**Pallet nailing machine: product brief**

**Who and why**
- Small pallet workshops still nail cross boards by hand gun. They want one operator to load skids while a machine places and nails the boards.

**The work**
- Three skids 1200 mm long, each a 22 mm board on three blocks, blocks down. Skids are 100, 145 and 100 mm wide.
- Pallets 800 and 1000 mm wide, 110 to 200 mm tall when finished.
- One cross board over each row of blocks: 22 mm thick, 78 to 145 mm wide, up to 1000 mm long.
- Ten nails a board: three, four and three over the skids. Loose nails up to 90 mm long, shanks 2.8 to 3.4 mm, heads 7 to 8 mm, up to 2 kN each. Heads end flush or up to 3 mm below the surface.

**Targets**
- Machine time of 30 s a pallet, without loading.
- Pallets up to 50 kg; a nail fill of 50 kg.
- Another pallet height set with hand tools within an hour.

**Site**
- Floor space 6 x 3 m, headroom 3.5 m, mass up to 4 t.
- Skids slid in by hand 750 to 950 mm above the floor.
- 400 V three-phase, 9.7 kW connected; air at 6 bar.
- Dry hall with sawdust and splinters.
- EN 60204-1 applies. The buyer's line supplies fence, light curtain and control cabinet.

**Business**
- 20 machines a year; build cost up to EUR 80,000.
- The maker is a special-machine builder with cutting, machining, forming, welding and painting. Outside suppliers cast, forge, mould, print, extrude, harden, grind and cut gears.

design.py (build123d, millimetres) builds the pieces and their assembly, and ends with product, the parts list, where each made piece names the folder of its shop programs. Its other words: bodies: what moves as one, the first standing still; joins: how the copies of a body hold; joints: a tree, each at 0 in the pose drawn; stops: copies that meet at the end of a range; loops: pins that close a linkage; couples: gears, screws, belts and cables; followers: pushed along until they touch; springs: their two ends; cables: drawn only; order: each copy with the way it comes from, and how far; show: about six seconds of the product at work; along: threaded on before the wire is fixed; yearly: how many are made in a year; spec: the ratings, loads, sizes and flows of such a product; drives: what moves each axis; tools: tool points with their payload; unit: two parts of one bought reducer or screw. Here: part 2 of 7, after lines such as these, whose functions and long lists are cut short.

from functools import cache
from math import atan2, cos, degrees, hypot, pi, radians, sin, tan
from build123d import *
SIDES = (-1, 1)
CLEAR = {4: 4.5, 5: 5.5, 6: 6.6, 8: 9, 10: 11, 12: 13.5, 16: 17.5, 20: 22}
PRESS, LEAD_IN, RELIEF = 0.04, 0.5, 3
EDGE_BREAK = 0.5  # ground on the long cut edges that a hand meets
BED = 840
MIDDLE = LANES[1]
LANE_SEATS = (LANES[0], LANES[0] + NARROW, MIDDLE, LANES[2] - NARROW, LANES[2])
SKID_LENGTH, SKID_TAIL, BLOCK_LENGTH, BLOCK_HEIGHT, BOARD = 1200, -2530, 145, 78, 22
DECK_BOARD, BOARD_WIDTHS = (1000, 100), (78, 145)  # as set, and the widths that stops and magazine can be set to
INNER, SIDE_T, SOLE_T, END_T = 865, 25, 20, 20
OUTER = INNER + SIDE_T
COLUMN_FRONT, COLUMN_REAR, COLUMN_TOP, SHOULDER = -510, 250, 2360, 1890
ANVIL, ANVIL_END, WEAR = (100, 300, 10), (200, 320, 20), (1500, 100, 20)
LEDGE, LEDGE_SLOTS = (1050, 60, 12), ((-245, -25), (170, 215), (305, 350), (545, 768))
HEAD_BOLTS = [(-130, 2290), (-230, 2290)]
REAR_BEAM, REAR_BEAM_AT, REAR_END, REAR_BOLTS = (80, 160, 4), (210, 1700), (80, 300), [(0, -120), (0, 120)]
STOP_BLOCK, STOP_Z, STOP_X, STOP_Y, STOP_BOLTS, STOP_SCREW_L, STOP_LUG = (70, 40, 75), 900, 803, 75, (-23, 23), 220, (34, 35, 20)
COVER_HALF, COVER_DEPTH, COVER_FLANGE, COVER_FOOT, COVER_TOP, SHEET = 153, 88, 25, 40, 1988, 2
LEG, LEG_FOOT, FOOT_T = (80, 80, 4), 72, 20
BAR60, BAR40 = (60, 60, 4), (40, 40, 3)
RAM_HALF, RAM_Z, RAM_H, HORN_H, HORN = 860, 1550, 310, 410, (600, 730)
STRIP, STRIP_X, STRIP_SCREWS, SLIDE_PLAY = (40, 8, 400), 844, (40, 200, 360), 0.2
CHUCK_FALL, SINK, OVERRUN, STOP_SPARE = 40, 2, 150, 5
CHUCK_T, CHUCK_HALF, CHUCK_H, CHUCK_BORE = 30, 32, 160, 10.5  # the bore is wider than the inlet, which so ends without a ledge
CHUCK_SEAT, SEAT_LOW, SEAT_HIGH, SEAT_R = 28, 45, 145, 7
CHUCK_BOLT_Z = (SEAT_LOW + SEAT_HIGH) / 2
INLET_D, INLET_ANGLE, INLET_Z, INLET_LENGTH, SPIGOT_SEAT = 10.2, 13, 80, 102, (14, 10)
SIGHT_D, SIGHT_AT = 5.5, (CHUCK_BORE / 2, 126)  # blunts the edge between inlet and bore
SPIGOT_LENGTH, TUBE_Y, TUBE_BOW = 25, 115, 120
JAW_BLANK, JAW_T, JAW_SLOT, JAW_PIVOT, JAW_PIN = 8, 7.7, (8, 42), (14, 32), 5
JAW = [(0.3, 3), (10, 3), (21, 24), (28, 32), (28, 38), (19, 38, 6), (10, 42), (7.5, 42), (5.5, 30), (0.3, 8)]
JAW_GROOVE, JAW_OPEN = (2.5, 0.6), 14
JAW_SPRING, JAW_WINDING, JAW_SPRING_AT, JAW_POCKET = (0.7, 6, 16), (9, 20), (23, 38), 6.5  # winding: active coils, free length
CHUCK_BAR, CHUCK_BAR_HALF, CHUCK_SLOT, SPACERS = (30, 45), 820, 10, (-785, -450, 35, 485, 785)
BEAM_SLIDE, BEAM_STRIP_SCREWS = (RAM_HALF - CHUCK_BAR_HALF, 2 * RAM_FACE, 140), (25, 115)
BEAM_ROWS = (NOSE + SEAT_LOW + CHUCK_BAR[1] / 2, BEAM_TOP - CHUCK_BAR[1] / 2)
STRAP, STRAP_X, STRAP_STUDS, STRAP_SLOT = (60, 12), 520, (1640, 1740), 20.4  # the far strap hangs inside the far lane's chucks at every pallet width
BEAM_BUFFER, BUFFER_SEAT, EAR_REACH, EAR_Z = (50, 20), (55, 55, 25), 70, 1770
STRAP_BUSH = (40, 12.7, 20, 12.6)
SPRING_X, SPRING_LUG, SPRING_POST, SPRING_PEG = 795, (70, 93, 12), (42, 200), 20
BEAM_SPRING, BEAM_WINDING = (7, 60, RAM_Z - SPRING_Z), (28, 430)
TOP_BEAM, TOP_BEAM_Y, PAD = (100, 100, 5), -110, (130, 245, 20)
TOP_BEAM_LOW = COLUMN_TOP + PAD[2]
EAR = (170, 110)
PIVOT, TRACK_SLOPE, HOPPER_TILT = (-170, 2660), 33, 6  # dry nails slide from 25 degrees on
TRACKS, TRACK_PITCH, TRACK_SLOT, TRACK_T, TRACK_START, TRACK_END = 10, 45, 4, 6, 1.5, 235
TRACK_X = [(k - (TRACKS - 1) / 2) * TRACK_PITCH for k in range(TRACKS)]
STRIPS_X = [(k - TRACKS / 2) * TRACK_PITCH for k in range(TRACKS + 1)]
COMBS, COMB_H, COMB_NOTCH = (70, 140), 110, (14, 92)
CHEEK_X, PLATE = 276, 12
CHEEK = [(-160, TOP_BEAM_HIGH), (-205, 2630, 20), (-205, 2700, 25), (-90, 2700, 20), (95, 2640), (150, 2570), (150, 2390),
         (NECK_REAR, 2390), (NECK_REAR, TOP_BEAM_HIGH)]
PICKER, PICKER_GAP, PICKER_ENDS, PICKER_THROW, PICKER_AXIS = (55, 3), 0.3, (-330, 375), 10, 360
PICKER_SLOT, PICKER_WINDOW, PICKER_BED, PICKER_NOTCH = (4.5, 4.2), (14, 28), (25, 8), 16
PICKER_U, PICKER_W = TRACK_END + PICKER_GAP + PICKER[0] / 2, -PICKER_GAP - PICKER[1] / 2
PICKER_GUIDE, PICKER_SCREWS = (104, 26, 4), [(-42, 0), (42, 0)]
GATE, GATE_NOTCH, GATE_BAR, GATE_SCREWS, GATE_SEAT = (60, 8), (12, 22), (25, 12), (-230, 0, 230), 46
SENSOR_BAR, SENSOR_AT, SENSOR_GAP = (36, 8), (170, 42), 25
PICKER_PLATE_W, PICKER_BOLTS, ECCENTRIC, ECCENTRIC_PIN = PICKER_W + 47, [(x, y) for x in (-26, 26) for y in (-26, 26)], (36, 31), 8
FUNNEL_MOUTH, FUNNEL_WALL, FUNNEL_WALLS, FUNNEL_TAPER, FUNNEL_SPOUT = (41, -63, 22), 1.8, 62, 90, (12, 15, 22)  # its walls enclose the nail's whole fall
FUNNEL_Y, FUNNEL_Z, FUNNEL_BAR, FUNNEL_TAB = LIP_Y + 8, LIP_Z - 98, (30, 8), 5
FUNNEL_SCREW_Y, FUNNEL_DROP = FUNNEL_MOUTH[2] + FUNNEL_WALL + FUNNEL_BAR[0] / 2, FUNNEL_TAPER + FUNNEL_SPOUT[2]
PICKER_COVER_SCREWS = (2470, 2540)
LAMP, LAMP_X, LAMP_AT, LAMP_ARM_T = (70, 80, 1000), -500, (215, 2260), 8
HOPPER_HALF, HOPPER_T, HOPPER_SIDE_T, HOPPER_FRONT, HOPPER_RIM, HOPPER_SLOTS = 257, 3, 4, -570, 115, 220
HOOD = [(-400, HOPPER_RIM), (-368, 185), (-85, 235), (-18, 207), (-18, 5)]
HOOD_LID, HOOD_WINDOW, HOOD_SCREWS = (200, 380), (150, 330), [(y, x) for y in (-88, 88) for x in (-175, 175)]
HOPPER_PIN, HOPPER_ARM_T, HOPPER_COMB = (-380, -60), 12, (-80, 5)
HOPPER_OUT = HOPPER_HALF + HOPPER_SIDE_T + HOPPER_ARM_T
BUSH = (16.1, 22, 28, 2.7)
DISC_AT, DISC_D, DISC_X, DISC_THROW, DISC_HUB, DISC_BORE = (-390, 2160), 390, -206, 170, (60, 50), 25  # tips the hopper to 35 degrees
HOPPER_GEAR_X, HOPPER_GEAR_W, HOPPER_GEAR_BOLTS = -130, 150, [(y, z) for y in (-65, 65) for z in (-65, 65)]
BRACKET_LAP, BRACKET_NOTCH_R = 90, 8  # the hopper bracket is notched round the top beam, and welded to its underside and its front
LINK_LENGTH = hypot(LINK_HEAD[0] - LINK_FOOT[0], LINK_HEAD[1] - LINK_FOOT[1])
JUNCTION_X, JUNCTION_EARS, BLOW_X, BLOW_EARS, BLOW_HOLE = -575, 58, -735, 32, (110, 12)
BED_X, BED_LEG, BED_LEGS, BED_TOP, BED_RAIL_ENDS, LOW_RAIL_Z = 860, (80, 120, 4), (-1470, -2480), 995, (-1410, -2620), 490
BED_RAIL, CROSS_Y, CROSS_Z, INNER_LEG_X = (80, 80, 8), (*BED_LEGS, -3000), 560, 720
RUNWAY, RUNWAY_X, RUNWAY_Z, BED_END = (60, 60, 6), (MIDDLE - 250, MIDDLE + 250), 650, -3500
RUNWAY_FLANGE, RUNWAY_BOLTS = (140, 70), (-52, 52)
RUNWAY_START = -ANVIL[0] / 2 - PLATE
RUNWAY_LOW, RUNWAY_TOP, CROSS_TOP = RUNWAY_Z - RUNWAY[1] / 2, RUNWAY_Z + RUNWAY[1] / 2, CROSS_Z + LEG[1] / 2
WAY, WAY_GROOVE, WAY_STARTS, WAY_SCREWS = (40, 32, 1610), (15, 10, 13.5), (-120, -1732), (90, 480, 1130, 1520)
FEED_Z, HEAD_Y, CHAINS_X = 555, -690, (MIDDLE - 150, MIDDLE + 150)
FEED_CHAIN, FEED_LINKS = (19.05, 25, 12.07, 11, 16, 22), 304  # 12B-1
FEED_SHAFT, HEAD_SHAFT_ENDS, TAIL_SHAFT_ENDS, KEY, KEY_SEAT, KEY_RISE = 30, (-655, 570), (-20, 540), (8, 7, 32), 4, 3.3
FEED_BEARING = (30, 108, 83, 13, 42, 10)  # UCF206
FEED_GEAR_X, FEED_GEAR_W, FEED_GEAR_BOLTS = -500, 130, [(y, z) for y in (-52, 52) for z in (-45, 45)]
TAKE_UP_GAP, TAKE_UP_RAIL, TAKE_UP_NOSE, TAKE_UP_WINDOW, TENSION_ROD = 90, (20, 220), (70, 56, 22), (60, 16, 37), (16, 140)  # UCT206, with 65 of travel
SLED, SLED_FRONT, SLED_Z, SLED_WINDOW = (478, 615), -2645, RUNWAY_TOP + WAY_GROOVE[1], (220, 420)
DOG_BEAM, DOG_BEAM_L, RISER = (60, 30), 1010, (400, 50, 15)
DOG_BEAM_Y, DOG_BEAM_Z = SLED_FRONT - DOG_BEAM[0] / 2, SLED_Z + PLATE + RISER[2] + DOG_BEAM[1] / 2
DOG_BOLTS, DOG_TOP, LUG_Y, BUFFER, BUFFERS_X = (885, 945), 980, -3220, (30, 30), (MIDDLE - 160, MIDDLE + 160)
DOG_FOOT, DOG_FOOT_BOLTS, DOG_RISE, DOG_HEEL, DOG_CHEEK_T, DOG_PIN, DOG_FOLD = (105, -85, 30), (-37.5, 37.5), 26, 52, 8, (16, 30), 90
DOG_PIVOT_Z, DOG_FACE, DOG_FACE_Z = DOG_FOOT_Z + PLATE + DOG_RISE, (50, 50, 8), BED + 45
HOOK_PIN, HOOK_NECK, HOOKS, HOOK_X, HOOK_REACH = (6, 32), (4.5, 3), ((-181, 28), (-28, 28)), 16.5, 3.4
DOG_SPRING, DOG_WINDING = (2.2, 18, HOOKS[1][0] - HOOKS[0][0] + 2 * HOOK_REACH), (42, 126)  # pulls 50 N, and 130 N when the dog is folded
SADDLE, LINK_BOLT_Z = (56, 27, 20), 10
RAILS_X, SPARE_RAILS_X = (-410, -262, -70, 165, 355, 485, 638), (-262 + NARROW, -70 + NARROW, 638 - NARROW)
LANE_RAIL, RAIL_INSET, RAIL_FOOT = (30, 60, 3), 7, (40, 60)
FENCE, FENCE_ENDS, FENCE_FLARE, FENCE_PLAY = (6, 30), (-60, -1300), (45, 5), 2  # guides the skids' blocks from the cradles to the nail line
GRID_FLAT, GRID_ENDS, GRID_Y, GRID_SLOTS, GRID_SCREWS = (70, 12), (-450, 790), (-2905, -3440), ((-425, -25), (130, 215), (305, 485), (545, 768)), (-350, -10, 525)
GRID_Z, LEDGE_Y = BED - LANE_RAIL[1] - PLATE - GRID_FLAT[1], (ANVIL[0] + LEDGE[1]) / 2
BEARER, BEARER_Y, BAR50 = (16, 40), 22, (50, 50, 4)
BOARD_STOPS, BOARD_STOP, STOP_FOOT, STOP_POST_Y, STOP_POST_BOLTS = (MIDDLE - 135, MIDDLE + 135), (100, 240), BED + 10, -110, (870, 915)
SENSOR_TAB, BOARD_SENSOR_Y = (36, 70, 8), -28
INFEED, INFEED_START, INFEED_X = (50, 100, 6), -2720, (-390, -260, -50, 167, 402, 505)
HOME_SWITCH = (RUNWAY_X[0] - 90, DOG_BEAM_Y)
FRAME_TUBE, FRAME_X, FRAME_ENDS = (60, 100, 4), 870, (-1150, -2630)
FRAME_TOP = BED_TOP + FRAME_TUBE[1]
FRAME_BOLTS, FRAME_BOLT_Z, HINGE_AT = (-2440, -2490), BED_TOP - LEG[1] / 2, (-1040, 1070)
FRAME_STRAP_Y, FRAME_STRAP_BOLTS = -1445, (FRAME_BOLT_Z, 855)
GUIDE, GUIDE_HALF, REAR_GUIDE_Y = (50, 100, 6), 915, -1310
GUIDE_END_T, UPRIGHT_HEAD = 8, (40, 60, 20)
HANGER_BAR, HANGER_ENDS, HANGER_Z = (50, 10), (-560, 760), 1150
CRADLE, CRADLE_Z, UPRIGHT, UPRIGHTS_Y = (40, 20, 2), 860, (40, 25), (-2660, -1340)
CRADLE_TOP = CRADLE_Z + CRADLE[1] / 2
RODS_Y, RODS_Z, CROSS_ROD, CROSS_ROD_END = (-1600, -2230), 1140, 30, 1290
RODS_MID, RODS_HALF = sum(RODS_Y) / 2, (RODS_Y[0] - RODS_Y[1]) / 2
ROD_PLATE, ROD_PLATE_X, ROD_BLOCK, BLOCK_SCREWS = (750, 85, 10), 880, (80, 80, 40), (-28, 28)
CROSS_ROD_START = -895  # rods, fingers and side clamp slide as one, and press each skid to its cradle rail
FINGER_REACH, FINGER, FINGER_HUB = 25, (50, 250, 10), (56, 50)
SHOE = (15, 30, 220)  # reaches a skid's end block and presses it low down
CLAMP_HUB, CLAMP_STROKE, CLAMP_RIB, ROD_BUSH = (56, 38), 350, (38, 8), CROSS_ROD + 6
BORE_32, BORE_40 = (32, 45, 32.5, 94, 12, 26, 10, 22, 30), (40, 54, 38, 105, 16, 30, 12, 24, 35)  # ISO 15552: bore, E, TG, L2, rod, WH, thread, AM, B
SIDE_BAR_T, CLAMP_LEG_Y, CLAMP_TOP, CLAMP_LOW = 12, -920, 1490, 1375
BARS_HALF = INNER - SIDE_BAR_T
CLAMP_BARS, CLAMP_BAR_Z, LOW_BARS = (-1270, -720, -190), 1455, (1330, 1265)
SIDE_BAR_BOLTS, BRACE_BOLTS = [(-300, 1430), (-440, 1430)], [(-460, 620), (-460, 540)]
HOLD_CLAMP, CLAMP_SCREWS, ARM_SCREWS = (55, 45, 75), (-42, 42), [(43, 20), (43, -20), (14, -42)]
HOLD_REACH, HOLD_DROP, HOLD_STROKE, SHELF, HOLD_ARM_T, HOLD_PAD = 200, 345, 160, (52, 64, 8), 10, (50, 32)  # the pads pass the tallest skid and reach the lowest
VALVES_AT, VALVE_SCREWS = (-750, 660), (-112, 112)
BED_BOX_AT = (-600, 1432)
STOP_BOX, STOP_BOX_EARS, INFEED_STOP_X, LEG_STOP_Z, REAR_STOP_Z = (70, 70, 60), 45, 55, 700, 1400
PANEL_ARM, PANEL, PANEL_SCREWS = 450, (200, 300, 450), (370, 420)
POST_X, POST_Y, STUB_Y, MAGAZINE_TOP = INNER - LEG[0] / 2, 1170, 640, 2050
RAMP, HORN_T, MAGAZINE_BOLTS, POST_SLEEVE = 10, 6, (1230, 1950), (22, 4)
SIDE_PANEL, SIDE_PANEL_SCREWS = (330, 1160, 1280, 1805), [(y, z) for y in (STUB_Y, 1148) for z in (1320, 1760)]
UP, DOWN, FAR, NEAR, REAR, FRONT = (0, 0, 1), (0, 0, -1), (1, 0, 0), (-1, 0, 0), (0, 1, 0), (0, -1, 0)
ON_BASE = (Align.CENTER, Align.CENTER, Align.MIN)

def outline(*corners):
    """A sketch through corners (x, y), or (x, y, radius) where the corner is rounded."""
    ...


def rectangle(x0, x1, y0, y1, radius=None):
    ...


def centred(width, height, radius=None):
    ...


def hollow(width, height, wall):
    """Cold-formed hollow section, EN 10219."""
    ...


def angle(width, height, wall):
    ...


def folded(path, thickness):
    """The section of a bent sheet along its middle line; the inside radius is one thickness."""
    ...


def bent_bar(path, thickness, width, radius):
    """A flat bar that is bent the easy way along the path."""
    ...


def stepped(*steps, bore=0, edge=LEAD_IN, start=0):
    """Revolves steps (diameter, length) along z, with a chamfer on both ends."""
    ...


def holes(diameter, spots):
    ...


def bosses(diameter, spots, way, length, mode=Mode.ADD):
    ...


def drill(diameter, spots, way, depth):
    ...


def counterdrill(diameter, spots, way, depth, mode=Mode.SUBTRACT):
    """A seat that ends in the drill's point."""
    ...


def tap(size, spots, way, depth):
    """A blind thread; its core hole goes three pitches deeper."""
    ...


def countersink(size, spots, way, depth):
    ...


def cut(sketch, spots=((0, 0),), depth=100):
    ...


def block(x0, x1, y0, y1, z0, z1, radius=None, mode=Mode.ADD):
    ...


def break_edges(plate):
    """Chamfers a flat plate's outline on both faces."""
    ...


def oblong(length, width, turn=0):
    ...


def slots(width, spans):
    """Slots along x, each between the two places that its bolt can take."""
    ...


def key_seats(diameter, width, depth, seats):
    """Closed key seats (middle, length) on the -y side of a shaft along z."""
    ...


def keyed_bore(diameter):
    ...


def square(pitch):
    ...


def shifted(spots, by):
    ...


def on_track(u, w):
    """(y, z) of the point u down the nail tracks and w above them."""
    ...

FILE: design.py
def on_inlet(along, across=0):
    """(y, z) on a chuck, measured from where the nail inlet meets the bore."""
    slant = radians(INLET_ANGLE)
    return along * sin(slant) + across * cos(slant), INLET_Z + along * cos(slant) - across * sin(slant)


def make_chuck():
    flank = [(CHUCK_HALF - 12, 0), (CHUCK_HALF, 20), (CHUCK_HALF, SEAT_LOW - 11), (CHUCK_SEAT, SEAT_LOW - 6, SEAT_R), (CHUCK_SEAT, SEAT_HIGH + 3, SEAT_R)]
    wing = [on_inlet(INLET_LENGTH - 8, 14), on_inlet(INLET_LENGTH, 14), on_inlet(INLET_LENGTH, -10), (11.5, CHUCK_H, SEAT_R), (-CHUCK_SEAT, CHUCK_H)]
    mouth, inward = (*on_inlet(INLET_LENGTH), 0), (-sin(radians(INLET_ANGLE)), -cos(radians(INLET_ANGLE)), 0)
    with BuildPart() as chuck:
        extrude(outline(*flank, *wing, *[(-c[0], *c[1:]) for c in reversed(flank[:-1])]), CHUCK_T / 2, both=True)
        block(-CHUCK_HALF, CHUCK_HALF, 0, JAW_SLOT[1], -JAW_SLOT[0] / 2, JAW_SLOT[0] / 2, mode=Mode.SUBTRACT)
        drill(CHUCK_BORE, [(0, CHUCK_H, 0)], FRONT, CHUCK_H)
        drill(INLET_D, [mouth], inward, INLET_LENGTH)
        counterdrill(SPIGOT_SEAT[0], [mouth], inward, SPIGOT_SEAT[1])
        holes(SIGHT_D, [SIGHT_AT])
        holes(JAW_PIN - 0.02, [(s * JAW_PIVOT[0], JAW_PIVOT[1]) for s in SIDES])
        drill(JAW_POCKET, [(s * JAW_SPRING_AT[0], JAW_SPRING_AT[1], 0) for s in SIDES], REAR, JAW_SPRING[2])
        for s in SIDES:
            tap(8, [(s * CHUCK_SEAT, CHUCK_BOLT_Z, 0)], (-s, 0, 0), 11.5)
    return chuck.part


def jaw_groove():
    """Ends of the groove that leads the nail's point down the jaw's slope."""
    top, low = Vector(*JAW[-2]), Vector(*JAW[-1])
    along = (low - top).normalized()
    out = Vector(along.Y, -along.X) * (JAW_GROOVE[0] - JAW_GROOVE[1])
    return top + out - along * 14, low + out + along * 8


def make_jaw(thickness=JAW_T):
    start, end = jaw_groove()
    with BuildPart() as jaw:
        extrude(outline(*JAW), thickness / 2, both=True)
        holes(JAW_PIN + 0.2, [JAW_PIVOT])
        drill(2 * JAW_GROOVE[0], [start], end - start, (end - start).length)
    return jaw.part


def coil(wire, outer, length):
    with BuildPart() as spring:
        Cylinder(outer / 2, length, align=ON_BASE)
        Hole(outer / 2 - wire)
    return spring.part


def make_jaw_spring():
    return coil(*JAW_SPRING)


def make_beam_spring():
    return coil(*BEAM_SPRING)


def make_tube_spigot():
    with BuildPart() as spigot:
        stepped((SPIGOT_SEAT[0] - 0.05, SPIGOT_SEAT[1] - 0.5), (17, 3), (16, SPIGOT_LENGTH - 3), bore=INLET_D, start=0.5 - SPIGOT_SEAT[1])
        with Locations((0, 0, SPIGOT_LENGTH - 12)):
            Cone(INLET_D / 2, 7.1, 12, align=ON_BASE, mode=Mode.SUBTRACT)  # as wide as the tube's bore, so that no nail's point finds a ledge
    return spigot.part


def make_chuck_bar():
    with BuildPart() as bar:
        extrude(centred(*CHUCK_BAR), CHUCK_BAR_HALF, both=True)
        drill(12, [(CHUCK_BAR[0] / 2, 0, s * STRAP_X) for s in SIDES], NEAR, CHUCK_BAR[0])
    return bar.part


def make_bar_spacer():
    with BuildPart() as spacer:
        extrude(centred(50, CHUCK_BAR[0] - 10), CHUCK_SLOT)
    return spacer.part


def make_beam_slide():
    width, depth, height = BEAM_SLIDE
    with BuildPart() as slide:
        extrude(centred(width, depth), height)
        for s in SIDES:
            tap(6, [(STRIP_X - RAM_HALF + width / 2, s * depth / 2, z) for z in BEAM_STRIP_SCREWS], (0, -s, 0), 14)
    return slide.part


def make_stop_lug():
    with BuildPart() as lug:
        extrude(centred(*STOP_LUG[:2]), STOP_LUG[2])
    return lug.part


def make_spring_lug():
    width, length, thickness = SPRING_LUG
    with BuildPart() as lug:
        extrude(rectangle(-width / 2, width / 2, -width / 2, length - width / 2 - 8, 6), thickness)
        holes(CLEAR[12], [(0, 0)])
    return lug.part


def make_spring_post():
    with BuildPart() as post:
        Cylinder(SPRING_POST[0] / 2, SPRING_POST[1], align=ON_BASE)
        tap(12, [(0, 0, 0)], UP, 24)
    return post.part


def make_spring_peg():
    with BuildPart() as peg:
        stepped((SPRING_POST[0], SPRING_PEG), bore=CLEAR[10], edge=1)
    return peg.part


def make_strap():
    low, high, ear = STRAP_STUDS[0] - OVERRUN - BEAM_ROWS[0], STRAP_STUDS[1] + 8 - BEAM_ROWS[0], EAR_Z - BEAM_ROWS[0]
    half, foot, tip = STRAP[0] / 2, -CHUCK_BAR[1] / 2, -EAR_REACH - BEAM_BUFFER[0] / 2
    with BuildPart() as strap:
        extrude(outline((-half, foot, 8), (half, foot, 8), (half, ear + 60, 8), (-half, ear + 60, 20), (tip, ear + 25, 8), (tip, ear, 3), (-half, ear, 8)), STRAP[1] / 2, both=True)
        cut(oblong(high - low + STRAP_BUSH[2], STRAP_SLOT, 90), [(0, (low + high) / 2)])
        holes(CLEAR[12], [(0, z - BEAM_ROWS[0]) for z in BEAM_ROWS])
    return strap.part


def make_buffer_seat():
    with BuildPart() as seat:
        extrude(centred(*BUFFER_SEAT[:2]), -BUFFER_SEAT[2])
        holes(10, [(0, 0)])
    return seat.part


def make_strap_bush():
    with BuildPart() as bush:
        stepped(STRAP_BUSH[:2], STRAP_BUSH[2:], bore=12.5)
    return bush.part


# Top beam and nail feeder

def make_top_beam():
    ears = [x + s * ear for x, ear in ((JUNCTION_X, JUNCTION_EARS), (BLOW_X, BLOW_EARS)) for s in SIDES]
    with BuildPart() as tube:
        extrude(hollow(*TOP_BEAM), OUTER, both=True)
        drill(5, [(0, TOP_BEAM[1] / 2, x) for x in ears], FRONT, TOP_BEAM[2])
    return tube.part


def make_beam_pad():
    with BuildPart() as pad:
        extrude(centred(*PAD[:2]), PAD[2])
    return pad.part


def make_beam_ear():
    middle = (HEAD_BOLTS[0][0] + HEAD_BOLTS[1][0]) / 2
    with BuildPart() as ear:
        extrude(rectangle(middle - EAR[0] / 2, middle + EAR[0] / 2, -EAR[1], 0), END_T)
        holes(16, shifted(HEAD_BOLTS, (0, -COLUMN_TOP)))
    return ear.part


def make_feeder_cheek():
    window, *screws = shifted([on_track(PICKER_U + u, PICKER_W + w) for u, w in [(0, 0), *PICKER_SCREWS]], (0, -PIVOT[1]))
    with BuildPart() as cheek:
        extrude(Pos(0, -PIVOT[1]) * outline(*CHEEK), PLATE)
        holes(BUSH[1], [(PIVOT[0], 0)])
        holes(CLEAR[6], shifted([on_track(*BLOW_HOLE)], (0, -PIVOT[1])))
        cut(Rot(0, 0, -TRACK_SLOPE) * centred(PICKER[0] + 7, 14, 3), [window])
        holes(5, screws)
        tap(6, [(CHEEK[5][0], z - PIVOT[1], PLATE / 2) for z in PICKER_COVER_SCREWS], NEAR, 13)
    return cheek.part


def make_track_comb():
    with BuildPart() as comb:
        extrude(rectangle(-CHEEK_X, CHEEK_X, -COMB_H, -TRACK_T), PLATE / 2, both=True)
        cut(oblong(2 * COMB_NOTCH[1], COMB_NOTCH[0], 90), [(x, 0) for x in TRACK_X])
        tap(5, [(x, -TRACK_T, 0) for x in STRIPS_X], FRONT, 12)
    return comb.part


def make_track_strip():
    half = (TRACK_PITCH - TRACK_SLOT) / 2
    with BuildPart() as strip:
        extrude(rectangle(-half, half, TRACK_START, TRACK_END, 1), -TRACK_T)
        countersink(5, [(0, u, 0) for u in COMBS], DOWN, TRACK_T)
    return strip.part


def make_picker():
    edge, (slot, neck), (window, reach) = -PICKER[0] / 2, PICKER_SLOT, PICKER_WINDOW
    half = [(slot / 2, edge - 1), (slot / 2, edge + neck), (window / 2, edge + neck), (window / 2, edge + reach)]
    with BuildPart() as picker:
        extrude(rectangle(*PICKER_ENDS, edge, -edge, 3), PICKER[1] / 2, both=True)
        cut(outline(*half, *[(-x, y) for x, y in reversed(half)]), [(x, 0) for x in TRACK_X])
        cut(oblong(2 * PICKER_THROW + 12, ECCENTRIC_PIN + 0.3, 90), [(PICKER_AXIS - PICKER_THROW, 0)])
        cut(centred(PICKER_NOTCH, PICKER_NOTCH, 6), shifted(PICKER_BOLTS[:2], (PICKER_AXIS, 0)))  # let the motor's screws and their driver pass
    return picker.part


def make_picker_bed():
    with BuildPart() as bar:
        extrude(centred(2 * CHEEK_X, PICKER_BED[0]), -PICKER_BED[1])
    return bar.part


def make_picker_guide():
    with BuildPart() as guide:
        extrude(centred(*PICKER_GUIDE[:2], 4), PICKER_GUIDE[2])
        cut(centred(PICKER[0] + SLIDE_PLAY, PICKER[1] + SLIDE_PLAY))
        cut(oblong(CLEAR[5] + 4, CLEAR[5]), PICKER_SCREWS)  # set to the tracks' ends with a feeler
    return guide.part


def make_nail_gate():
    with BuildPart() as gate:
        extrude(rectangle(5 - CHEEK_X, CHEEK_X - 5, 0, GATE[0], 2), -GATE[1])
        cut(oblong(2 * GATE_NOTCH[1], GATE_NOTCH[0], 90), [(x + 2 * PICKER_THROW, 0) for x in TRACK_X])
        cut(oblong(CLEAR[6] + 5, CLEAR[6], 90), [(x, GATE_SEAT) for x in GATE_SCREWS])  # set to the nail's shank
    return gate.part


def make_gate_bar():
    with BuildPart() as bar:
        extrude(centred(2 * CHEEK_X, GATE_BAR[0]), -GATE_BAR[1])
        holes(6, [(x, 0) for x in GATE_SCREWS])
    return bar.part


def make_sensor_bar():
    with BuildPart() as bar:
        extrude(centred(2 * CHEEK_X, SENSOR_BAR[0]), SENSOR_BAR[1])
        holes(18, [(x, 0) for x in TRACK_X])
    return bar.part


def make_funnel_bar():
    with BuildPart() as bar:
        extrude(centred(2 * CHEEK_X, FUNNEL_BAR[0]), FUNNEL_BAR[1])
        holes(5, [(x + PICKER_THROW, 0) for x in TRACK_X])
    return bar.part


def make_funnel():
    (width, near, far), wall, (bore, spout, length) = FUNNEL_MOUTH, FUNNEL_WALL, FUNNEL_SPOUT
    with BuildPart() as funnel:
        for grow, diameter, mode in ((wall, bore + 2 * wall, Mode.ADD), (0, bore, Mode.SUBTRACT)):
            mouth = rectangle(-width / 2 - grow, width / 2 + grow, near - grow, far + grow, 2 + grow)
            with BuildSketch(Plane.XY.offset(-FUNNEL_TAPER)) as throat:
                Circle(diameter / 2)
            loft([mouth, throat.sketch], ruled=True, mode=mode)
            extrude(mouth, FUNNEL_WALLS, mode=mode)
        block(-width, width, 2 * near, near + 2, 0, FUNNEL_WALLS, mode=Mode.SUBTRACT)  # open toward the track, for the hanging nails
        bosses(spout, [(0, 0, -FUNNEL_TAPER)], DOWN, length)
        drill(bore, [(0, 0, -FUNNEL_TAPER)], DOWN, length)
        block(-12, 12, far + wall / 2, FUNNEL_SCREW_Y + 10, 0, FUNNEL_TAB)
        holes(CLEAR[5], [(0, FUNNEL_SCREW_Y)])
    return funnel.part


def make_picker_bracket():
    with BuildPart() as plate:
        extrude(outline((CHEEK_X + PLATE - PICKER_AXIS, -40), (40, -40, 8), (40, 40, 8), (CHEEK_X + PLATE - PICKER_AXIS, 40)), 8)
        holes(ECCENTRIC[0] + 4, [(0, 0)])
        holes(CLEAR[6], PICKER_BOLTS)
    return plate.part


def make_eccentric():
    with BuildPart() as hub:
        stepped(ECCENTRIC)
        drill(11.1, [(0, 0, 0)], UP, 15)
        drill(ECCENTRIC_PIN - 0.02, [(PICKER_THROW, 0, ECCENTRIC[1])], DOWN, 10)
        drill(ECCENTRIC_PIN - 0.3, [(PICKER_THROW, 0, ECCENTRIC[1])], DOWN, 10.5)
        drill(6, [(0, ECCENTRIC[0] / 2, 8)], FRONT, ECCENTRIC[0] / 2 - 3)
    return hub.part


PICKER_COVER_PATH = [(0, -20), (0, 104), (-50, 168)]


def make_picker_cover():
    with BuildPart() as cover:
        extrude(folded(PICKER_COVER_PATH, SHEET), CHEEK_X + PLATE + 5, both=True)
        drill(CLEAR[6], [(SHEET / 2, z - PICKER_COVER_SCREWS[0], s * (CHEEK_X + PLATE / 2)) for s in SIDES for z in PICKER_COVER_SCREWS], NEAR, SHEET)
    return cover.part


def make_lamp_arm():
    y, z = TOP_BEAM_Y - LAMP_AT[0], TOP_BEAM_LOW - LAMP_AT[1]
    with BuildPart() as arm:
        extrude(outline((y - 35, z), (y - 35, -20, 20), (35, -20, 6), (35, 20, 6), (y + 35, 20, 20), (y + 35, z)), LAMP_ARM_T)
        holes(CLEAR[6], [(s * 18, 0) for s in SIDES])
    return arm.part


def make_hopper_bracket():
    notch, top = TOP_BEAM_Y - TOP_BEAM[0] / 2 - DISC_AT[0], TOP_BEAM_LOW - DISC_AT[1]
    with BuildPart() as plate:
        extrude(outline((320, top), (notch, top, BRACKET_NOTCH_R), (notch, top + BRACKET_LAP), (notch - 20, top + BRACKET_LAP, 30),
                        (-90, 100, 20), (-90, -90, 15), (100, -90, 15), (320, top - 50, 15)), PLATE)
        holes(CLEAR[10], HOPPER_GEAR_BOLTS)
    return plate.part


HOPPER_PATH = [(-2, -HOPPER_T / 2), (HOPPER_FRONT + 30, -HOPPER_T / 2), (HOPPER_FRONT, 30), (HOPPER_FRONT, HOPPER_RIM)]


def make_hopper_tray():
    with BuildPart() as tray:
        extrude(folded(HOPPER_PATH, HOPPER_T), HOPPER_HALF, both=True)
        chamfer(tray.edges().filter_by(Axis.Z).group_by(Axis.Y)[-1], EDGE_BREAK)
        for x in TRACK_X:
            extrude(Plane((0, 0, x), x_dir=FAR, z_dir=FRONT) * oblong(2 * HOPPER_SLOTS, TRACK_SLOT), HOPPER_T, mode=Mode.SUBTRACT)
        for z in (-HOPPER_HALF, HOPPER_HALF - 4):
            block(-13, 0, -HOPPER_T, 0, z, z + 4, mode=Mode.SUBTRACT)  # room for the pivot nuts
    return tray.part


def make_hopper_comb():
    with BuildPart() as comb:
        extrude(rectangle(-HOPPER_HALF + 2, HOPPER_HALF - 2, -COMB_H, -HOPPER_T, 2), HOPPER_COMB[1])
        cut(oblong(2 * COMB_NOTCH[1], COMB_NOTCH[0], 90), [(x, 0) for x in TRACK_X])
    return comb.part


HOOD_TOP = Pos((Vector(HOOD[1]) + Vector(HOOD[2])) / 2) * Rot(0, 0, degrees(atan2(HOOD[2][1] - HOOD[1][1], HOOD[2][0] - HOOD[1][0]))) * Rot(-90, 0, 0) * Pos(0, 0, HOPPER_T / 2)


def make_hopper_hood():
    with BuildPart() as hood:
        extrude(folded(HOOD, HOPPER_T), HOPPER_HALF, both=True)
        extrude(HOOD_TOP * centred(*HOOD_WINDOW, 15), -HOPPER_T, mode=Mode.SUBTRACT)
        drill(5, [(HOOD_TOP * Pos(spot)).position for spot in HOOD_SCREWS], -HOOD_TOP.z_axis.direction, HOPPER_T)
    return hood.part


def make_hood_lid():
    with BuildPart() as lid:
        extrude(centred(*HOOD_LID, 8), SHEET)
        break_edges(lid)
        holes(CLEAR[5], HOOD_SCREWS)
    return lid.part


def make_hopper_side():
    with BuildPart() as plate:
        extrude(outline((-12, -7), (HOPPER_FRONT + 27, -7, 8), (HOPPER_FRONT - 6, 27, 8), (HOPPER_FRONT - 6, HOPPER_RIM, 4), (HOOD[0][0] - 6, HOPPER_RIM, 4),
                        (HOOD[1][0] - 4, HOOD[1][1] + 5, 8), (HOOD[2][0], HOOD[2][1] + 6, 8), (-12, HOOD[3][1] + 4, 8)), HOPPER_SIDE_T)
        break_edges(plate)
    return plate.part


def make_hopper_arm():
    y, z = HOPPER_PIN
    with BuildPart() as arm:
        extrude(outline((20, -20, 15), (20, 20, 15), (-20, 95, 10), (-275, 120, 6), (-275, z + 22, 15), (y - 22, z + 22, 18), (y - 22, z - 22, 18), (-235, z - 22, 15),
                        (-215, -20, 15)), HOPPER_ARM_T)
        holes(12, [(0, 0), HOPPER_PIN])
    return arm.part


def make_pivot_bush():
    with BuildPart() as bush:
        stepped(BUSH[2:], (BUSH[1] + PRESS, PLATE), bore=BUSH[0], start=-BUSH[3])
    return bush.part


def make_hopper_link():
    with BuildPart() as link:
        with BuildSketch() as blank:
            Rectangle(LINK_LENGTH, 34, align=(Align.MIN, Align.CENTER))
            with Locations((0, 0), (LINK_LENGTH, 0)):
                Circle(23)
            fillet([v for v in blank.vertices() if abs(v.Y) > 1], 20)
        extrude(amount=PLATE)
        holes(BUSH[1], [(0, 0), (LINK_LENGTH, 0)])
    return link.part


def make_crank_disc():
    with BuildPart() as disc:
        Cylinder(DISC_D / 2, PLATE, align=ON_BASE)
        holes(40.3, [(0, 0)])
        holes(CLEAR[12], [(DISC_THROW, 0)])
    return disc.part


def make_disc_hub():
    with BuildPart() as hub:
        stepped((40, PLATE), DISC_HUB)
        keyed_bore(DISC_BORE)
    return hub.part


def make_disc_stud():
    length = DISC_X + HOPPER_OUT
    with BuildPart() as stud:
        stepped((30, length))
        for z, way in ((0, UP), (length, DOWN)):
            tap(12, [(0, 0, z)], way, 22)
    return stud.part


# Bed

def tube(section, length):
    with BuildPart() as piece:
        extrude(hollow(*section), length)
    return piece.part


def make_bed_leg():
    with BuildPart() as leg:
        extrude(hollow(*BED_LEG), BED_TOP - LEG[1] - LEG_FOOT)
        drill(5, [(0, -BED_LEG[1] / 2, LEG_STOP_Z - LEG_FOOT + s * STOP_BOX_EARS) for s in SIDES], REAR, BED_LEG[2])
        for s in SIDES:
            drill(8, [(s * BED_LEG[0] / 2, FRAME_STRAP_Y - BED_LEGS[0], FRAME_STRAP_BOLTS[1] - LEG_FOOT)], (-s, 0, 0), BED_LEG[2])
    return leg.part


def make_inner_leg():
    return tube(LEG, CROSS_Z - LEG[1] / 2 - LEG_FOOT)


def make_foot_plate():
    with BuildPart() as plate:
        extrude(centred(LEG[0] + 12, LEG[1] + 12, 8), FOOT_T)
        holes(16, [(0, 0)])
    return plate.part


def make_long_foot_plate():
    with BuildPart() as plate:
        extrude(centred(BED_LEG[0] + 12, BED_LEG[1] + 12, 8), FOOT_T)
        holes(16, [(0, 0)])
    return plate.part


def make_bed_rail():
    with BuildPart() as rail:
        extrude(hollow(*BED_RAIL), BED_RAIL_ENDS[0] - BED_RAIL_ENDS[1])
        drill(8, [(LEG[0] / 2, 0, BED_RAIL_ENDS[0] - y) for y in (*FRAME_BOLTS, FRAME_STRAP_Y)], NEAR, BED_RAIL[2])
    return rail.part


def make_low_rail():
    return tube(LEG, BED_LEGS[0] - BED_LEGS[1] - BED_LEG[1])


def make_cross_member():
    half = BED_X - BED_LEG[0] / 2
    with BuildPart() as beam:
        extrude(hollow(*LEG), 2 * half)
        drill(5, [(0, LEG[1] / 2, half + x) for x in CHAINS_X], FRONT, LEG[2])
    return beam.part


def make_runway_pad():
    with BuildPart() as pad:
        extrude(centred(RUNWAY[0] - 10, LEG[0] - 10), RUNWAY_LOW - CROSS_TOP)
    return pad.part


def make_runway():
    with BuildPart() as beam:
        extrude(hollow(*RUNWAY), RUNWAY_START - BED_END)
        drill(6, [(0, RUNWAY[1] / 2, RUNWAY_START - y + s) for y in WAY_STARTS for s in WAY_SCREWS], FRONT, RUNWAY[2])
    return beam.part


def make_runway_flange():
    with BuildPart() as plate:
        extrude(centred(*RUNWAY_FLANGE, 6), PLATE)
        holes(CLEAR[10], [(x, 0) for x in RUNWAY_BOLTS])
    return plate.part


def make_bearing_hanger():
    with BuildPart() as plate:
        extrude(outline((-70, RUNWAY_LOW - FEED_Z), (-70, -60, 8), (70, -60, 8), (70, RUNWAY_LOW - FEED_Z)), PLATE)
        cut(oblong(140, 40, 90), [(0, -50)])
        holes(10, square(FEED_BEARING[2]))
    return plate.part


def make_outrigger():
    return tube(RUNWAY, RUNWAY_X[0] - RUNWAY[0] / 2 - FEED_GEAR_X - PLATE)


def make_motor_hanger():
    with BuildPart() as plate:
        extrude(rectangle(-70, 70, -62, RUNWAY_TOP - FEED_Z + 8, 8), PLATE)
        cut(oblong(140, 40, 90), [(0, -50)])
        holes(CLEAR[10], FEED_GEAR_BOLTS)
    return plate.part


def make_take_up_rail():
    with BuildPart() as rail:
        extrude(centred(PLATE, TAKE_UP_RAIL[0]), TAKE_UP_RAIL[1])
    return rail.part


def make_take_up_end():
    with BuildPart() as plate:
        extrude(rectangle(-36, 36, -75, RUNWAY_TOP - FEED_Z - 1, 6), PLATE)
        holes(CLEAR[TENSION_ROD[0]], [(0, 0)])
    return plate.part


def make_bearer():
    with BuildPart() as beam:
        extrude(centred(*BEARER), GRID_ENDS[1] - GRID_ENDS[0])
        tap(8, [(0, BEARER[1] / 2, x - GRID_ENDS[0]) for x in GRID_SCREWS], FRONT, 16)
    return beam.part


def make_bearer_post():
    with BuildPart() as post:
        extrude(rectangle(-20, 20, 0, GRID_Z - BEARER[1] - RUNWAY_Z + 15), PLATE)
    return post.part


def make_switch_bracket():
    reach = RUNWAY_X[0] - RUNWAY[0] / 2 - HOME_SWITCH[0]
    with BuildPart() as plate:
        extrude(outline((reach, -20), (reach, 20), (-20, 20, 10), (-20, -20, 10)), 8)
        holes(18, [(0, 0)])
    return plate.part


def grooved_way(size, groove, screws):
    (width, height, length), (depth, floor, gap) = size, groove
    lip, root = width / 2 + 5, width / 2 + 5 - depth
    with BuildPart() as way:
        extrude(outline((lip - width, 0), (lip, 0), (lip, floor), (root, floor), (root, floor + gap), (lip, floor + gap), (lip, height), (lip - width, height)), length / 2, both=True)
        countersink(6, [(0, height, s - length / 2) for s in screws], FRONT, height)
    return way.part


def make_sled_way():
    return grooved_way(WAY, WAY_GROOVE, WAY_SCREWS)


def feed_shaft(ends, keys):
    with BuildPart() as shaft:
        Cylinder(FEED_SHAFT / 2, ends[1] - ends[0], align=ON_BASE)  # ground to h6
        key_seats(FEED_SHAFT, KEY[0], KEY_SEAT, [(x - ends[0], length) for x, length in keys])
    return shaft.part


SPROCKET_KEYS = [x + 12 for x in CHAINS_X]
MOTOR_KEY, MOTOR_KEY_L = FEED_GEAR_X - FEED_GEAR_W / 2, 80
TAIL_SEATS = [(x, KEY[2]) for x in SPROCKET_KEYS]
HEAD_SEATS = [(MOTOR_KEY, MOTOR_KEY_L), *TAIL_SEATS]


def make_head_shaft():
    return feed_shaft(HEAD_SHAFT_ENDS, HEAD_SEATS)


def make_tail_shaft():
    return feed_shaft(TAIL_SHAFT_ENDS, TAIL_SEATS)


def make_sled():
    with BuildPart() as plate:
        extrude(centred(*SLED, 10), PLATE)
        cut(centred(*SLED_WINDOW, 30))
    return plate.part


def pitch_radius(chain):
    return chain[0] / sin(pi / chain[1]) / 2


def make_chain_lug():
    drop = SLED_Z - FEED_Z - pitch_radius(FEED_CHAIN) - FEED_CHAIN[4] / 2
    with BuildPart() as lug:
        extrude(outline((-35, 0), (-28, -drop, 4), (28, -drop, 4), (35, 0)), PLATE / 2, both=True)
        holes(CLEAR[6], [(s * FEED_CHAIN[0], LINK_BOLT_Z - drop) for s in SIDES])
    return lug.part


def make_sled_riser():
    with BuildPart() as bar:
        extrude(centred(*RISER[:2]), RISER[2])
    return bar.part

def make_dog_beam():
    with BuildPart() as beam:
        extrude(centred(*DOG_BEAM), DOG_BEAM_L / 2, both=True)
        tap(10, [(0, DOG_BEAM[1] / 2, x - MIDDLE + bolt) for x in LANE_SEATS for bolt in DOG_FOOT_BOLTS], FRONT, 20)
    return beam.part


def make_dog_foot():
    width, heel, toe = DOG_FOOT
    with BuildPart() as foot:
        extrude(rectangle(-width / 2, width / 2, heel, toe, 6), PLATE)
        holes(CLEAR[10], [(x, 0) for x in DOG_FOOT_BOLTS])
    return foot.part


def make_dog_cheek():
    with BuildPart() as cheek:
        extrude(outline((-24, -DOG_RISE), (24, -DOG_RISE), (18, 18, 16), (-18, 18, 16)), DOG_CHEEK_T / 2, both=True)
        holes(DOG_PIN[0] - 0.02, [(0, 0)])
    return cheek.part


def make_spring_horn():
    root, (y, z) = -DOG_HEEL - 10, HOOKS[0]
    with BuildPart() as horn:
        extrude(outline((root, -DOG_RISE), (root, 12, 8), (y + 12, z + 12, 20), (y - 11, z + 12, 8), (y - 11, z - 12, 8), (-110, -11, 20), (DOG_FOOT[1], -11, 4), (DOG_FOOT[1], -DOG_RISE)),
                PLATE / 2, both=True)
        holes(HOOK_PIN[0] - 0.02, HOOKS[:1])
    return horn.part


def make_dog_post():
    top = DOG_BOLTS[1] + 20 - DOG_PIVOT_Z
    with BuildPart() as post:
        extrude(outline((-DOG_HEEL, -DOG_RISE, 2), (DOG_RISE, -DOG_RISE, DOG_RISE + 6), (DOG_RISE, top, 6), (-22, top, 6), (-22, 48, 10), (-36, 36, 6), (-DOG_HEEL, 0, 10)), PLATE / 2, both=True)
        holes(DOG_PIN[0] + 0.2, [(0, 0)])
        holes(HOOK_PIN[0] - 0.02, HOOKS[1:])
        holes(10, [(0, z - DOG_PIVOT_Z) for z in DOG_BOLTS])
    return post.part


def make_dog():
    nose, top = SKID_TAIL - DOG_FACE[2] - DOG_BEAM_Y, DOG_TOP - BED
    with BuildPart() as dog:
        extrude(outline((-28, 20, 8), (nose, 20), (nose, 70), (45, top, 20), (-28, top, 15)), PLATE)
        holes(CLEAR[10], [(0, z - BED) for z in DOG_BOLTS])
    return dog.part


def make_dog_face():
    with BuildPart() as pad:
        extrude(centred(*DOG_FACE[:2], 4), DOG_FACE[2])
    return pad.part


def make_dog_spring():
    _, outer, length = DOG_SPRING
    with BuildPart() as spring:
        add(coil(*DOG_SPRING))
        drill(HOOK_PIN[0], [(0, -outer / 2, z) for z in (HOOK_REACH, length - HOOK_REACH)], REAR, outer)
    return spring.part


def make_grid_flat():
    with BuildPart() as flat:
        extrude(rectangle(*GRID_ENDS, -GRID_FLAT[0] / 2, GRID_FLAT[0] / 2), GRID_FLAT[1])
        slots(CLEAR[10], GRID_SLOTS)
        holes(CLEAR[8], [(x, BEARER_Y) for x in GRID_SCREWS])
        holes(5, [(INFEED_STOP_X + s * STOP_BOX_EARS, 0) for s in SIDES])
    return flat.part


def make_rail_foot():
    with BuildPart() as foot:
        extrude(centred(*RAIL_FOOT), PLATE)
        holes(10, [(0, 0)])
    return foot.part


def make_lane_rail():
    return tube(LANE_RAIL, -ANVIL[0] / 2 - 1 - BED_END)


FENCE_KNEE = FENCE_ENDS[0] - FENCE_ENDS[1] - FENCE_FLARE[0]
FENCE_PATH, FENCE_R = [(0, 0), (0, FENCE_KNEE), (FENCE_FLARE[0] * sin(radians(FENCE_FLARE[1])), FENCE_KNEE + FENCE_FLARE[0] * cos(radians(FENCE_FLARE[1])))], 60


def make_lane_fence():
    return bent_bar(FENCE_PATH, *FENCE, FENCE_R)


def make_board_stop_post():
    foot, near, far = GRID_Z + LEDGE[2], -LEDGE_Y + LEDGE[1] / 2 - 6 - STOP_POST_Y, -LEDGE_Y - LEDGE[1] / 2 - STOP_POST_Y
    top = STOP_POST_BOLTS[1] + 18 - foot
    with BuildPart() as post:
        extrude(outline((far, 0), (near, 0), (near, 45, 10), (22, 80, 10), (22, top, 6), (-22, top, 6), (-22, 60, 10)), PLATE / 2, both=True)
        holes(10, [(0, z - foot) for z in STOP_POST_BOLTS])
    return post.part


def make_board_stop():
    length, height = BOARD_STOP
    with BuildPart() as stop:
        extrude(outline((0, 0, 3), (0, height), (-30, height), (-length, 90, 10), (-length, 0, 10)), PLATE / 2, both=True)
        for z in STOP_POST_BOLTS:
            low, high = (STOP_POST_Y + width / 2 for width in BOARD_WIDTHS)
            cut(oblong(high - low + CLEAR[10], CLEAR[10]), [((low + high) / 2, z - STOP_FOOT)])
    return stop.part


def make_sensor_tab():
    width, length, thickness = SENSOR_TAB
    with BuildPart() as tab:
        extrude(rectangle(-width / 2, width / 2, width / 2 - length, width / 2, 6), thickness)
        holes(18, [(0, 0)])
    return tab.part


def make_infeed_rail():
    with BuildPart() as rail:
        extrude(angle(*INFEED), INFEED_START - BED_END)
    return rail.part


# Guide frame

def make_frame_tube():
    return tube(FRAME_TUBE, FRAME_ENDS[0] - FRAME_ENDS[1])


def make_frame_lug():
    with BuildPart() as lug:
        extrude(rectangle(-45, 45, -18, 95, 6), 6)
        holes(CLEAR[8], [(y - sum(FRAME_BOLTS) / 2, 0) for y in FRAME_BOLTS])
    return lug.part


def make_frame_strap():
    with BuildPart() as strap:
        extrude(rectangle(-22, 22, FRAME_STRAP_BOLTS[1] - 22 - FRAME_BOLT_Z, 95, 6), 6)
        holes(CLEAR[8], [(0, z - FRAME_BOLT_Z) for z in FRAME_STRAP_BOLTS])
    return strap.part


def make_frame_eye():
    root = FRAME_ENDS[0] - HINGE_AT[0]
    with BuildPart() as eye:
        extrude(outline((root - 60, -55, 6), (30, -30, 22), (30, 30, 22), (root - 50, 45, 30), (root - 90, 110, 30), (root - 158, 110, 10), (root - 158, -10, 10)), PLATE)
        break_edges(eye)
        holes(CLEAR[12], [(0, 0)])
    return eye.part


def make_frame_boss():
    with BuildPart() as boss:
        stepped((45, FRAME_X + FRAME_TUBE[0] / 2 - INNER), bore=CLEAR[12])
    return boss.part


def make_leg_lug():
    with BuildPart() as lug:
        extrude(outline((-30, -30, 22), (CLAMP_LEG_Y - HINGE_AT[0], -60, 6), (CLAMP_LEG_Y - HINGE_AT[0], 30, 6), (-30, 30, 22)), SIDE_BAR_T)
        holes(12, [(0, 0)])
    return lug.part


def make_rear_guide():
    with BuildPart() as guide:
        extrude(angle(*GUIDE), GUIDE_HALF, both=True)
        drill(CLEAR[10], [(REAR_GUIDE_Y - UPRIGHTS_Y[1], 0, -x) for x in RAILS_X + SPARE_RAILS_X], REAR, GUIDE[2])
        drill(18, [(REAR_GUIDE_Y - UPRIGHTS_Y[1], 0, -x) for x in LANE_SEATS], REAR, GUIDE[2])
    return guide.part


def make_guide_end():
    with BuildPart() as plate:
        extrude(outline((-GUIDE[0] - 5, 0, 4), (15, 0, 4), (15, GUIDE[1] + 5, 25), (-GUIDE[0] - 5, GUIDE[1] + 5, 25)), GUIDE_END_T)
    return plate.part


def make_front_guide():
    with BuildPart() as guide:
        extrude(angle(*GUIDE), GUIDE_HALF, both=True)
    return guide.part


def make_hanger_bar():
    with BuildPart() as bar:
        extrude(rectangle(*HANGER_ENDS, -HANGER_BAR[0], 0), HANGER_BAR[1])
        holes(CLEAR[10], [(x, UPRIGHTS_Y[0] - FRAME_ENDS[1]) for x in RAILS_X + SPARE_RAILS_X])
    return bar.part


def make_front_upright():
    with BuildPart() as bar:
        extrude(centred(*UPRIGHT), HANGER_Z - UPRIGHT_HEAD[2] - CRADLE_TOP)
    return bar.part


def make_upright_head():
    with BuildPart() as head:
        extrude(centred(*UPRIGHT_HEAD[:2]), UPRIGHT_HEAD[2])
        holes(10, [(0, 0)])
    return head.part


def make_rear_upright():
    with BuildPart() as bar:
        extrude(centred(*UPRIGHT), FRAME_TOP - CRADLE_TOP)
        tap(10, [(0, 0, FRAME_TOP - CRADLE_TOP)], DOWN, 24)
    return bar.part


def make_cradle_rail():
    return tube(CRADLE, UPRIGHTS_Y[1] - UPRIGHTS_Y[0] + 40)


def rod_plate():
    extrude(rectangle(-ROD_PLATE[0] / 2, ROD_PLATE[0] / 2, FRAME_TOP - RODS_Z, FRAME_TOP + ROD_PLATE[1] - RODS_Z, 3), ROD_PLATE[2])
    holes(CLEAR[8], [(s * RODS_HALF + y, 0) for s in SIDES for y in BLOCK_SCREWS])
    holes(CROSS_ROD + 2, [(s * RODS_HALF, 0) for s in SIDES])


def make_near_rod_plate():
    with BuildPart() as plate:
        rod_plate()
        break_edges(plate)
    return plate.part


def cylinder_seat(kind):
    """The pilot and four screw holes for an ISO 15552 cylinder's nose."""
    holes(kind[8] + 0.4, [(0, 0)])
    holes(CLEAR[6], square(kind[2]))


def make_far_rod_plate():
    with BuildPart() as plate:
        rod_plate()
        break_edges(plate)
        cylinder_seat(BORE_40)
    return plate.part


def make_rod_block():
    with BuildPart() as holder:
        extrude(centred(*ROD_BLOCK[:2]), ROD_BLOCK[2])
        holes(ROD_BUSH, [(0, 0)])
        holes(8, [(y, 0) for y in BLOCK_SCREWS])
    return holder.part


def make_cross_rod():
    with BuildPart() as rod:
        Cylinder(CROSS_ROD / 2, CROSS_ROD_END - CROSS_ROD_START, align=ON_BASE)
    return rod.part


def make_finger():
    width, drop, thickness = FINGER
    with BuildPart() as blade:
        extrude(outline((-34, 34, 30), (-34, -20, 20), (-width / 2, -60, 40), (-width / 2, -drop), (width / 2, -drop), (width / 2, -60, 40), (34, -20, 20), (34, 34, 30)), thickness)
        break_edges(blade)
        holes(CROSS_ROD + 1, [(0, 0)])
    return blade.part


def make_finger_shoe():
    half, heel, toe = SHOE
    with BuildPart() as shoe:
        extrude(outline((-half + 8, -heel), (half - 8, -heel), (half, 15 - heel, 10), (half, toe - 15, 10), (half - 8, toe), (-half + 8, toe), (-half, toe - 15, 10), (-half, 15 - heel, 10)), PLATE)
    return shoe.part


def set_collar(diameter, length, screw, at):
    with BuildPart() as hub:
        stepped((diameter, length), bore=CROSS_ROD + 0.2, edge=1)
        drill(screw, [(0, diameter / 2, at)], FRONT, diameter / 2 - 10)
    return hub.part


def make_finger_hub():
    return set_collar(*FINGER_HUB, 10, FINGER_HUB[1] - 18)


def make_side_clamp():
    half = [(RODS_HALF + 36, 36, 20), (RODS_HALF + 36, -50, 30), (RODS_HALF + 28, -80, 30), (RODS_HALF + 28, -FINGER[1], 2), (RODS_HALF - 28, -FINGER[1], 2), (RODS_HALF - 28, -70, 12)]
    with BuildPart() as plate:
        extrude(outline(*half, *[(-x, y, r) for x, y, r in reversed(half)]), PLATE)
        break_edges(plate)
        holes(CROSS_ROD + 2, [(s * RODS_HALF, 0) for s in SIDES])
        holes(CLEAR[12], [(0, 0)])
    return plate.part


def make_clamp_rib():
    half, (width, thickness) = RODS_HALF - CLAMP_HUB[0] / 2 - 6, CLAMP_RIB
    with BuildPart() as rib:
        extrude(outline((0, -half), (width, -half, 6), (width, -45, 6), (width + 25, -35, 6), (width + 25, 35, 6), (width, 45, 6), (width, half, 6), (0, half)), thickness)
        break_edges(rib)
    return rib.part


def make_clamp_hub():
    return set_collar(*CLAMP_HUB, 10, CLAMP_HUB[1] / 2)


def make_clamp_bush():
    with BuildPart() as bush:
        stepped((ROD_BUSH + PRESS, ROD_BLOCK[2]), bore=CROSS_ROD + 0.3)
    return bush.part


# Clamp frame and hold-downs

def make_clamp_leg():
    return tube(LEG, CLAMP_TOP - 5 - LEG_FOOT)


def make_leg_cap():
    with BuildPart() as cap:
        extrude(centred(LEG[0] - LEG[2], LEG[1] - LEG[2], 6), 3)
    return cap.part


def make_side_bar():
    front, rear = CLAMP_BARS[0] - 38, CLAMP_BARS[2] + 45
    with BuildPart() as plate:
        extrude(outline((rear, CLAMP_TOP, 6), (front, CLAMP_TOP, 6), (front, 1215, 6), (front + 90, 1215, 6), (front + 90, CLAMP_LOW, 12), (rear, CLAMP_LOW, 6)), SIDE_BAR_T)
        break_edges(plate)
        holes(CLEAR[12], SIDE_BAR_BOLTS)
        holes(5, [(BED_BOX_AT[0] + s * JUNCTION_EARS, BED_BOX_AT[1]) for s in SIDES])
    return plate.part


def make_brace():
    rear, front = BRACE_BOLTS[0][0] + 35, CLAMP_LEG_Y
    with BuildPart() as plate:
        extrude(outline((rear, 690, 10), (front, 690, 6), (front, 630, 6), (-590, 630, 12), (-590, 560, 30), (front, 230, 6), (front, 110, 6), (front + 30, 110, 6), (rear, 510, 10)), SIDE_BAR_T)
        break_edges(plate)
        holes(CLEAR[12], BRACE_BOLTS)
        holes(6, [(VALVES_AT[0] + y, VALVES_AT[1]) for y in VALVE_SCREWS])
    return plate.part


def make_clamp_bar():
    return tube(BAR60, 2 * BARS_HALF)


def make_low_bar():
    return tube(BAR40, 2 * BARS_HALF)


def make_bar_clamp():
    size, _, thickness = HOLD_CLAMP
    bar = BAR60[0] / 2
    with BuildPart() as clamp:
        extrude(outline((1, size), (bar, size, 10), (size, bar, 10), (size, -bar, 10), (bar, -size, 10), (1, -size), (1, -bar), (bar, -bar, 7.5), (bar, bar, 7.5), (1, bar)), thickness)
        tap(10, [(1, z, thickness / 2) for z in CLAMP_SCREWS], FAR, 22)
        tap(8, [(y, s * z, 0) for y, z in ARM_SCREWS[1:] for s in SIDES], UP, 20)
    return clamp.part


def make_clamp_cap():
    size, depth, thickness = HOLD_CLAMP
    bar = BAR60[0] / 2
    with BuildPart() as cap:
        extrude(outline((-1, size), (-depth, size, 4), (-depth, -size, 4), (-1, -size), (-1, -bar), (-bar, -bar, 7.5), (-bar, bar, 7.5), (-1, bar)), thickness)
        drill(CLEAR[10], [(-depth, z, thickness / 2) for z in CLAMP_SCREWS], FAR, depth)
    return cap.part


def make_hold_down_arm():
    near, far = HOLD_REACH - SHELF[1] / 2, HOLD_REACH + SHELF[1] / 2
    with BuildPart() as arm:
        extrude(outline((32, 36, 4), (62, 36, 10), (far, -240, 30), (far, -HOLD_DROP - 8, 4), (near, -HOLD_DROP - 8, 4), (near, -275, 30), (32, -60, 20),
                        (2, -55, 4), (2, -32, 2), (32, -32, 6)), HOLD_ARM_T / 2, both=True)
        holes(CLEAR[8], ARM_SCREWS)
    return arm.part


def make_cylinder_shelf():
    with BuildPart() as shelf:
        extrude(centred(*SHELF[:2]), SHELF[2])
        cylinder_seat(BORE_32)
    return shelf.part


def make_hold_down_pad():
    with BuildPart() as pad:
        stepped((HOLD_PAD[0], 12), (28, HOLD_PAD[1] - 12), bore=BORE_32[6], edge=1)
    return pad.part


def make_panel_arm():
    with BuildPart() as arm:
        extrude(hollow(*BAR50), PANEL_ARM)
        drill(CLEAR[8], [(0, -BAR50[1] / 2, x) for x in PANEL_SCREWS], REAR, BAR50[2])
        drill(15, [(0, BAR50[1] / 2, x) for x in PANEL_SCREWS], FRONT, BAR50[2])  # lets the screw and its driver in
    return arm.part


def make_panel_arm_flange():
    with BuildPart() as plate:
        extrude(centred(60, REAR_END[1], 6), 10)
        holes(CLEAR[16], REAR_BOLTS)
    return plate.part


# Board magazine

def make_magazine_post():
    with BuildPart() as post:
        extrude(hollow(*LEG), MAGAZINE_TOP - LEG_FOOT)
        for s in SIDES:
            drill(4, [(s * LEG[0] / 2, y - POST_Y, z - LEG_FOOT) for y, z in SIDE_PANEL_SCREWS[2:]], (-s, 0, 0), LEG[2])
            drill(POST_SLEEVE[0], [(s * LEG[0] / 2, 0, z - LEG_FOOT) for z in MAGAZINE_BOLTS], (-s, 0, 0), LEG[2])
            drill(5, [(0, LEG[1] / 2, REAR_STOP_Z - LEG_FOOT + s * STOP_BOX_EARS)], FRONT, LEG[2])
    return post.part


def make_post_sleeve():
    """Welded through the post and dressed flush, lest the magazine's bolt crush it."""
    with BuildPart() as sleeve:
        Cylinder(POST_SLEEVE[0] / 2, LEG[0], align=ON_BASE)
        Hole(POST_SLEEVE[0] / 2 - POST_SLEEVE[1])
    return sleeve.part
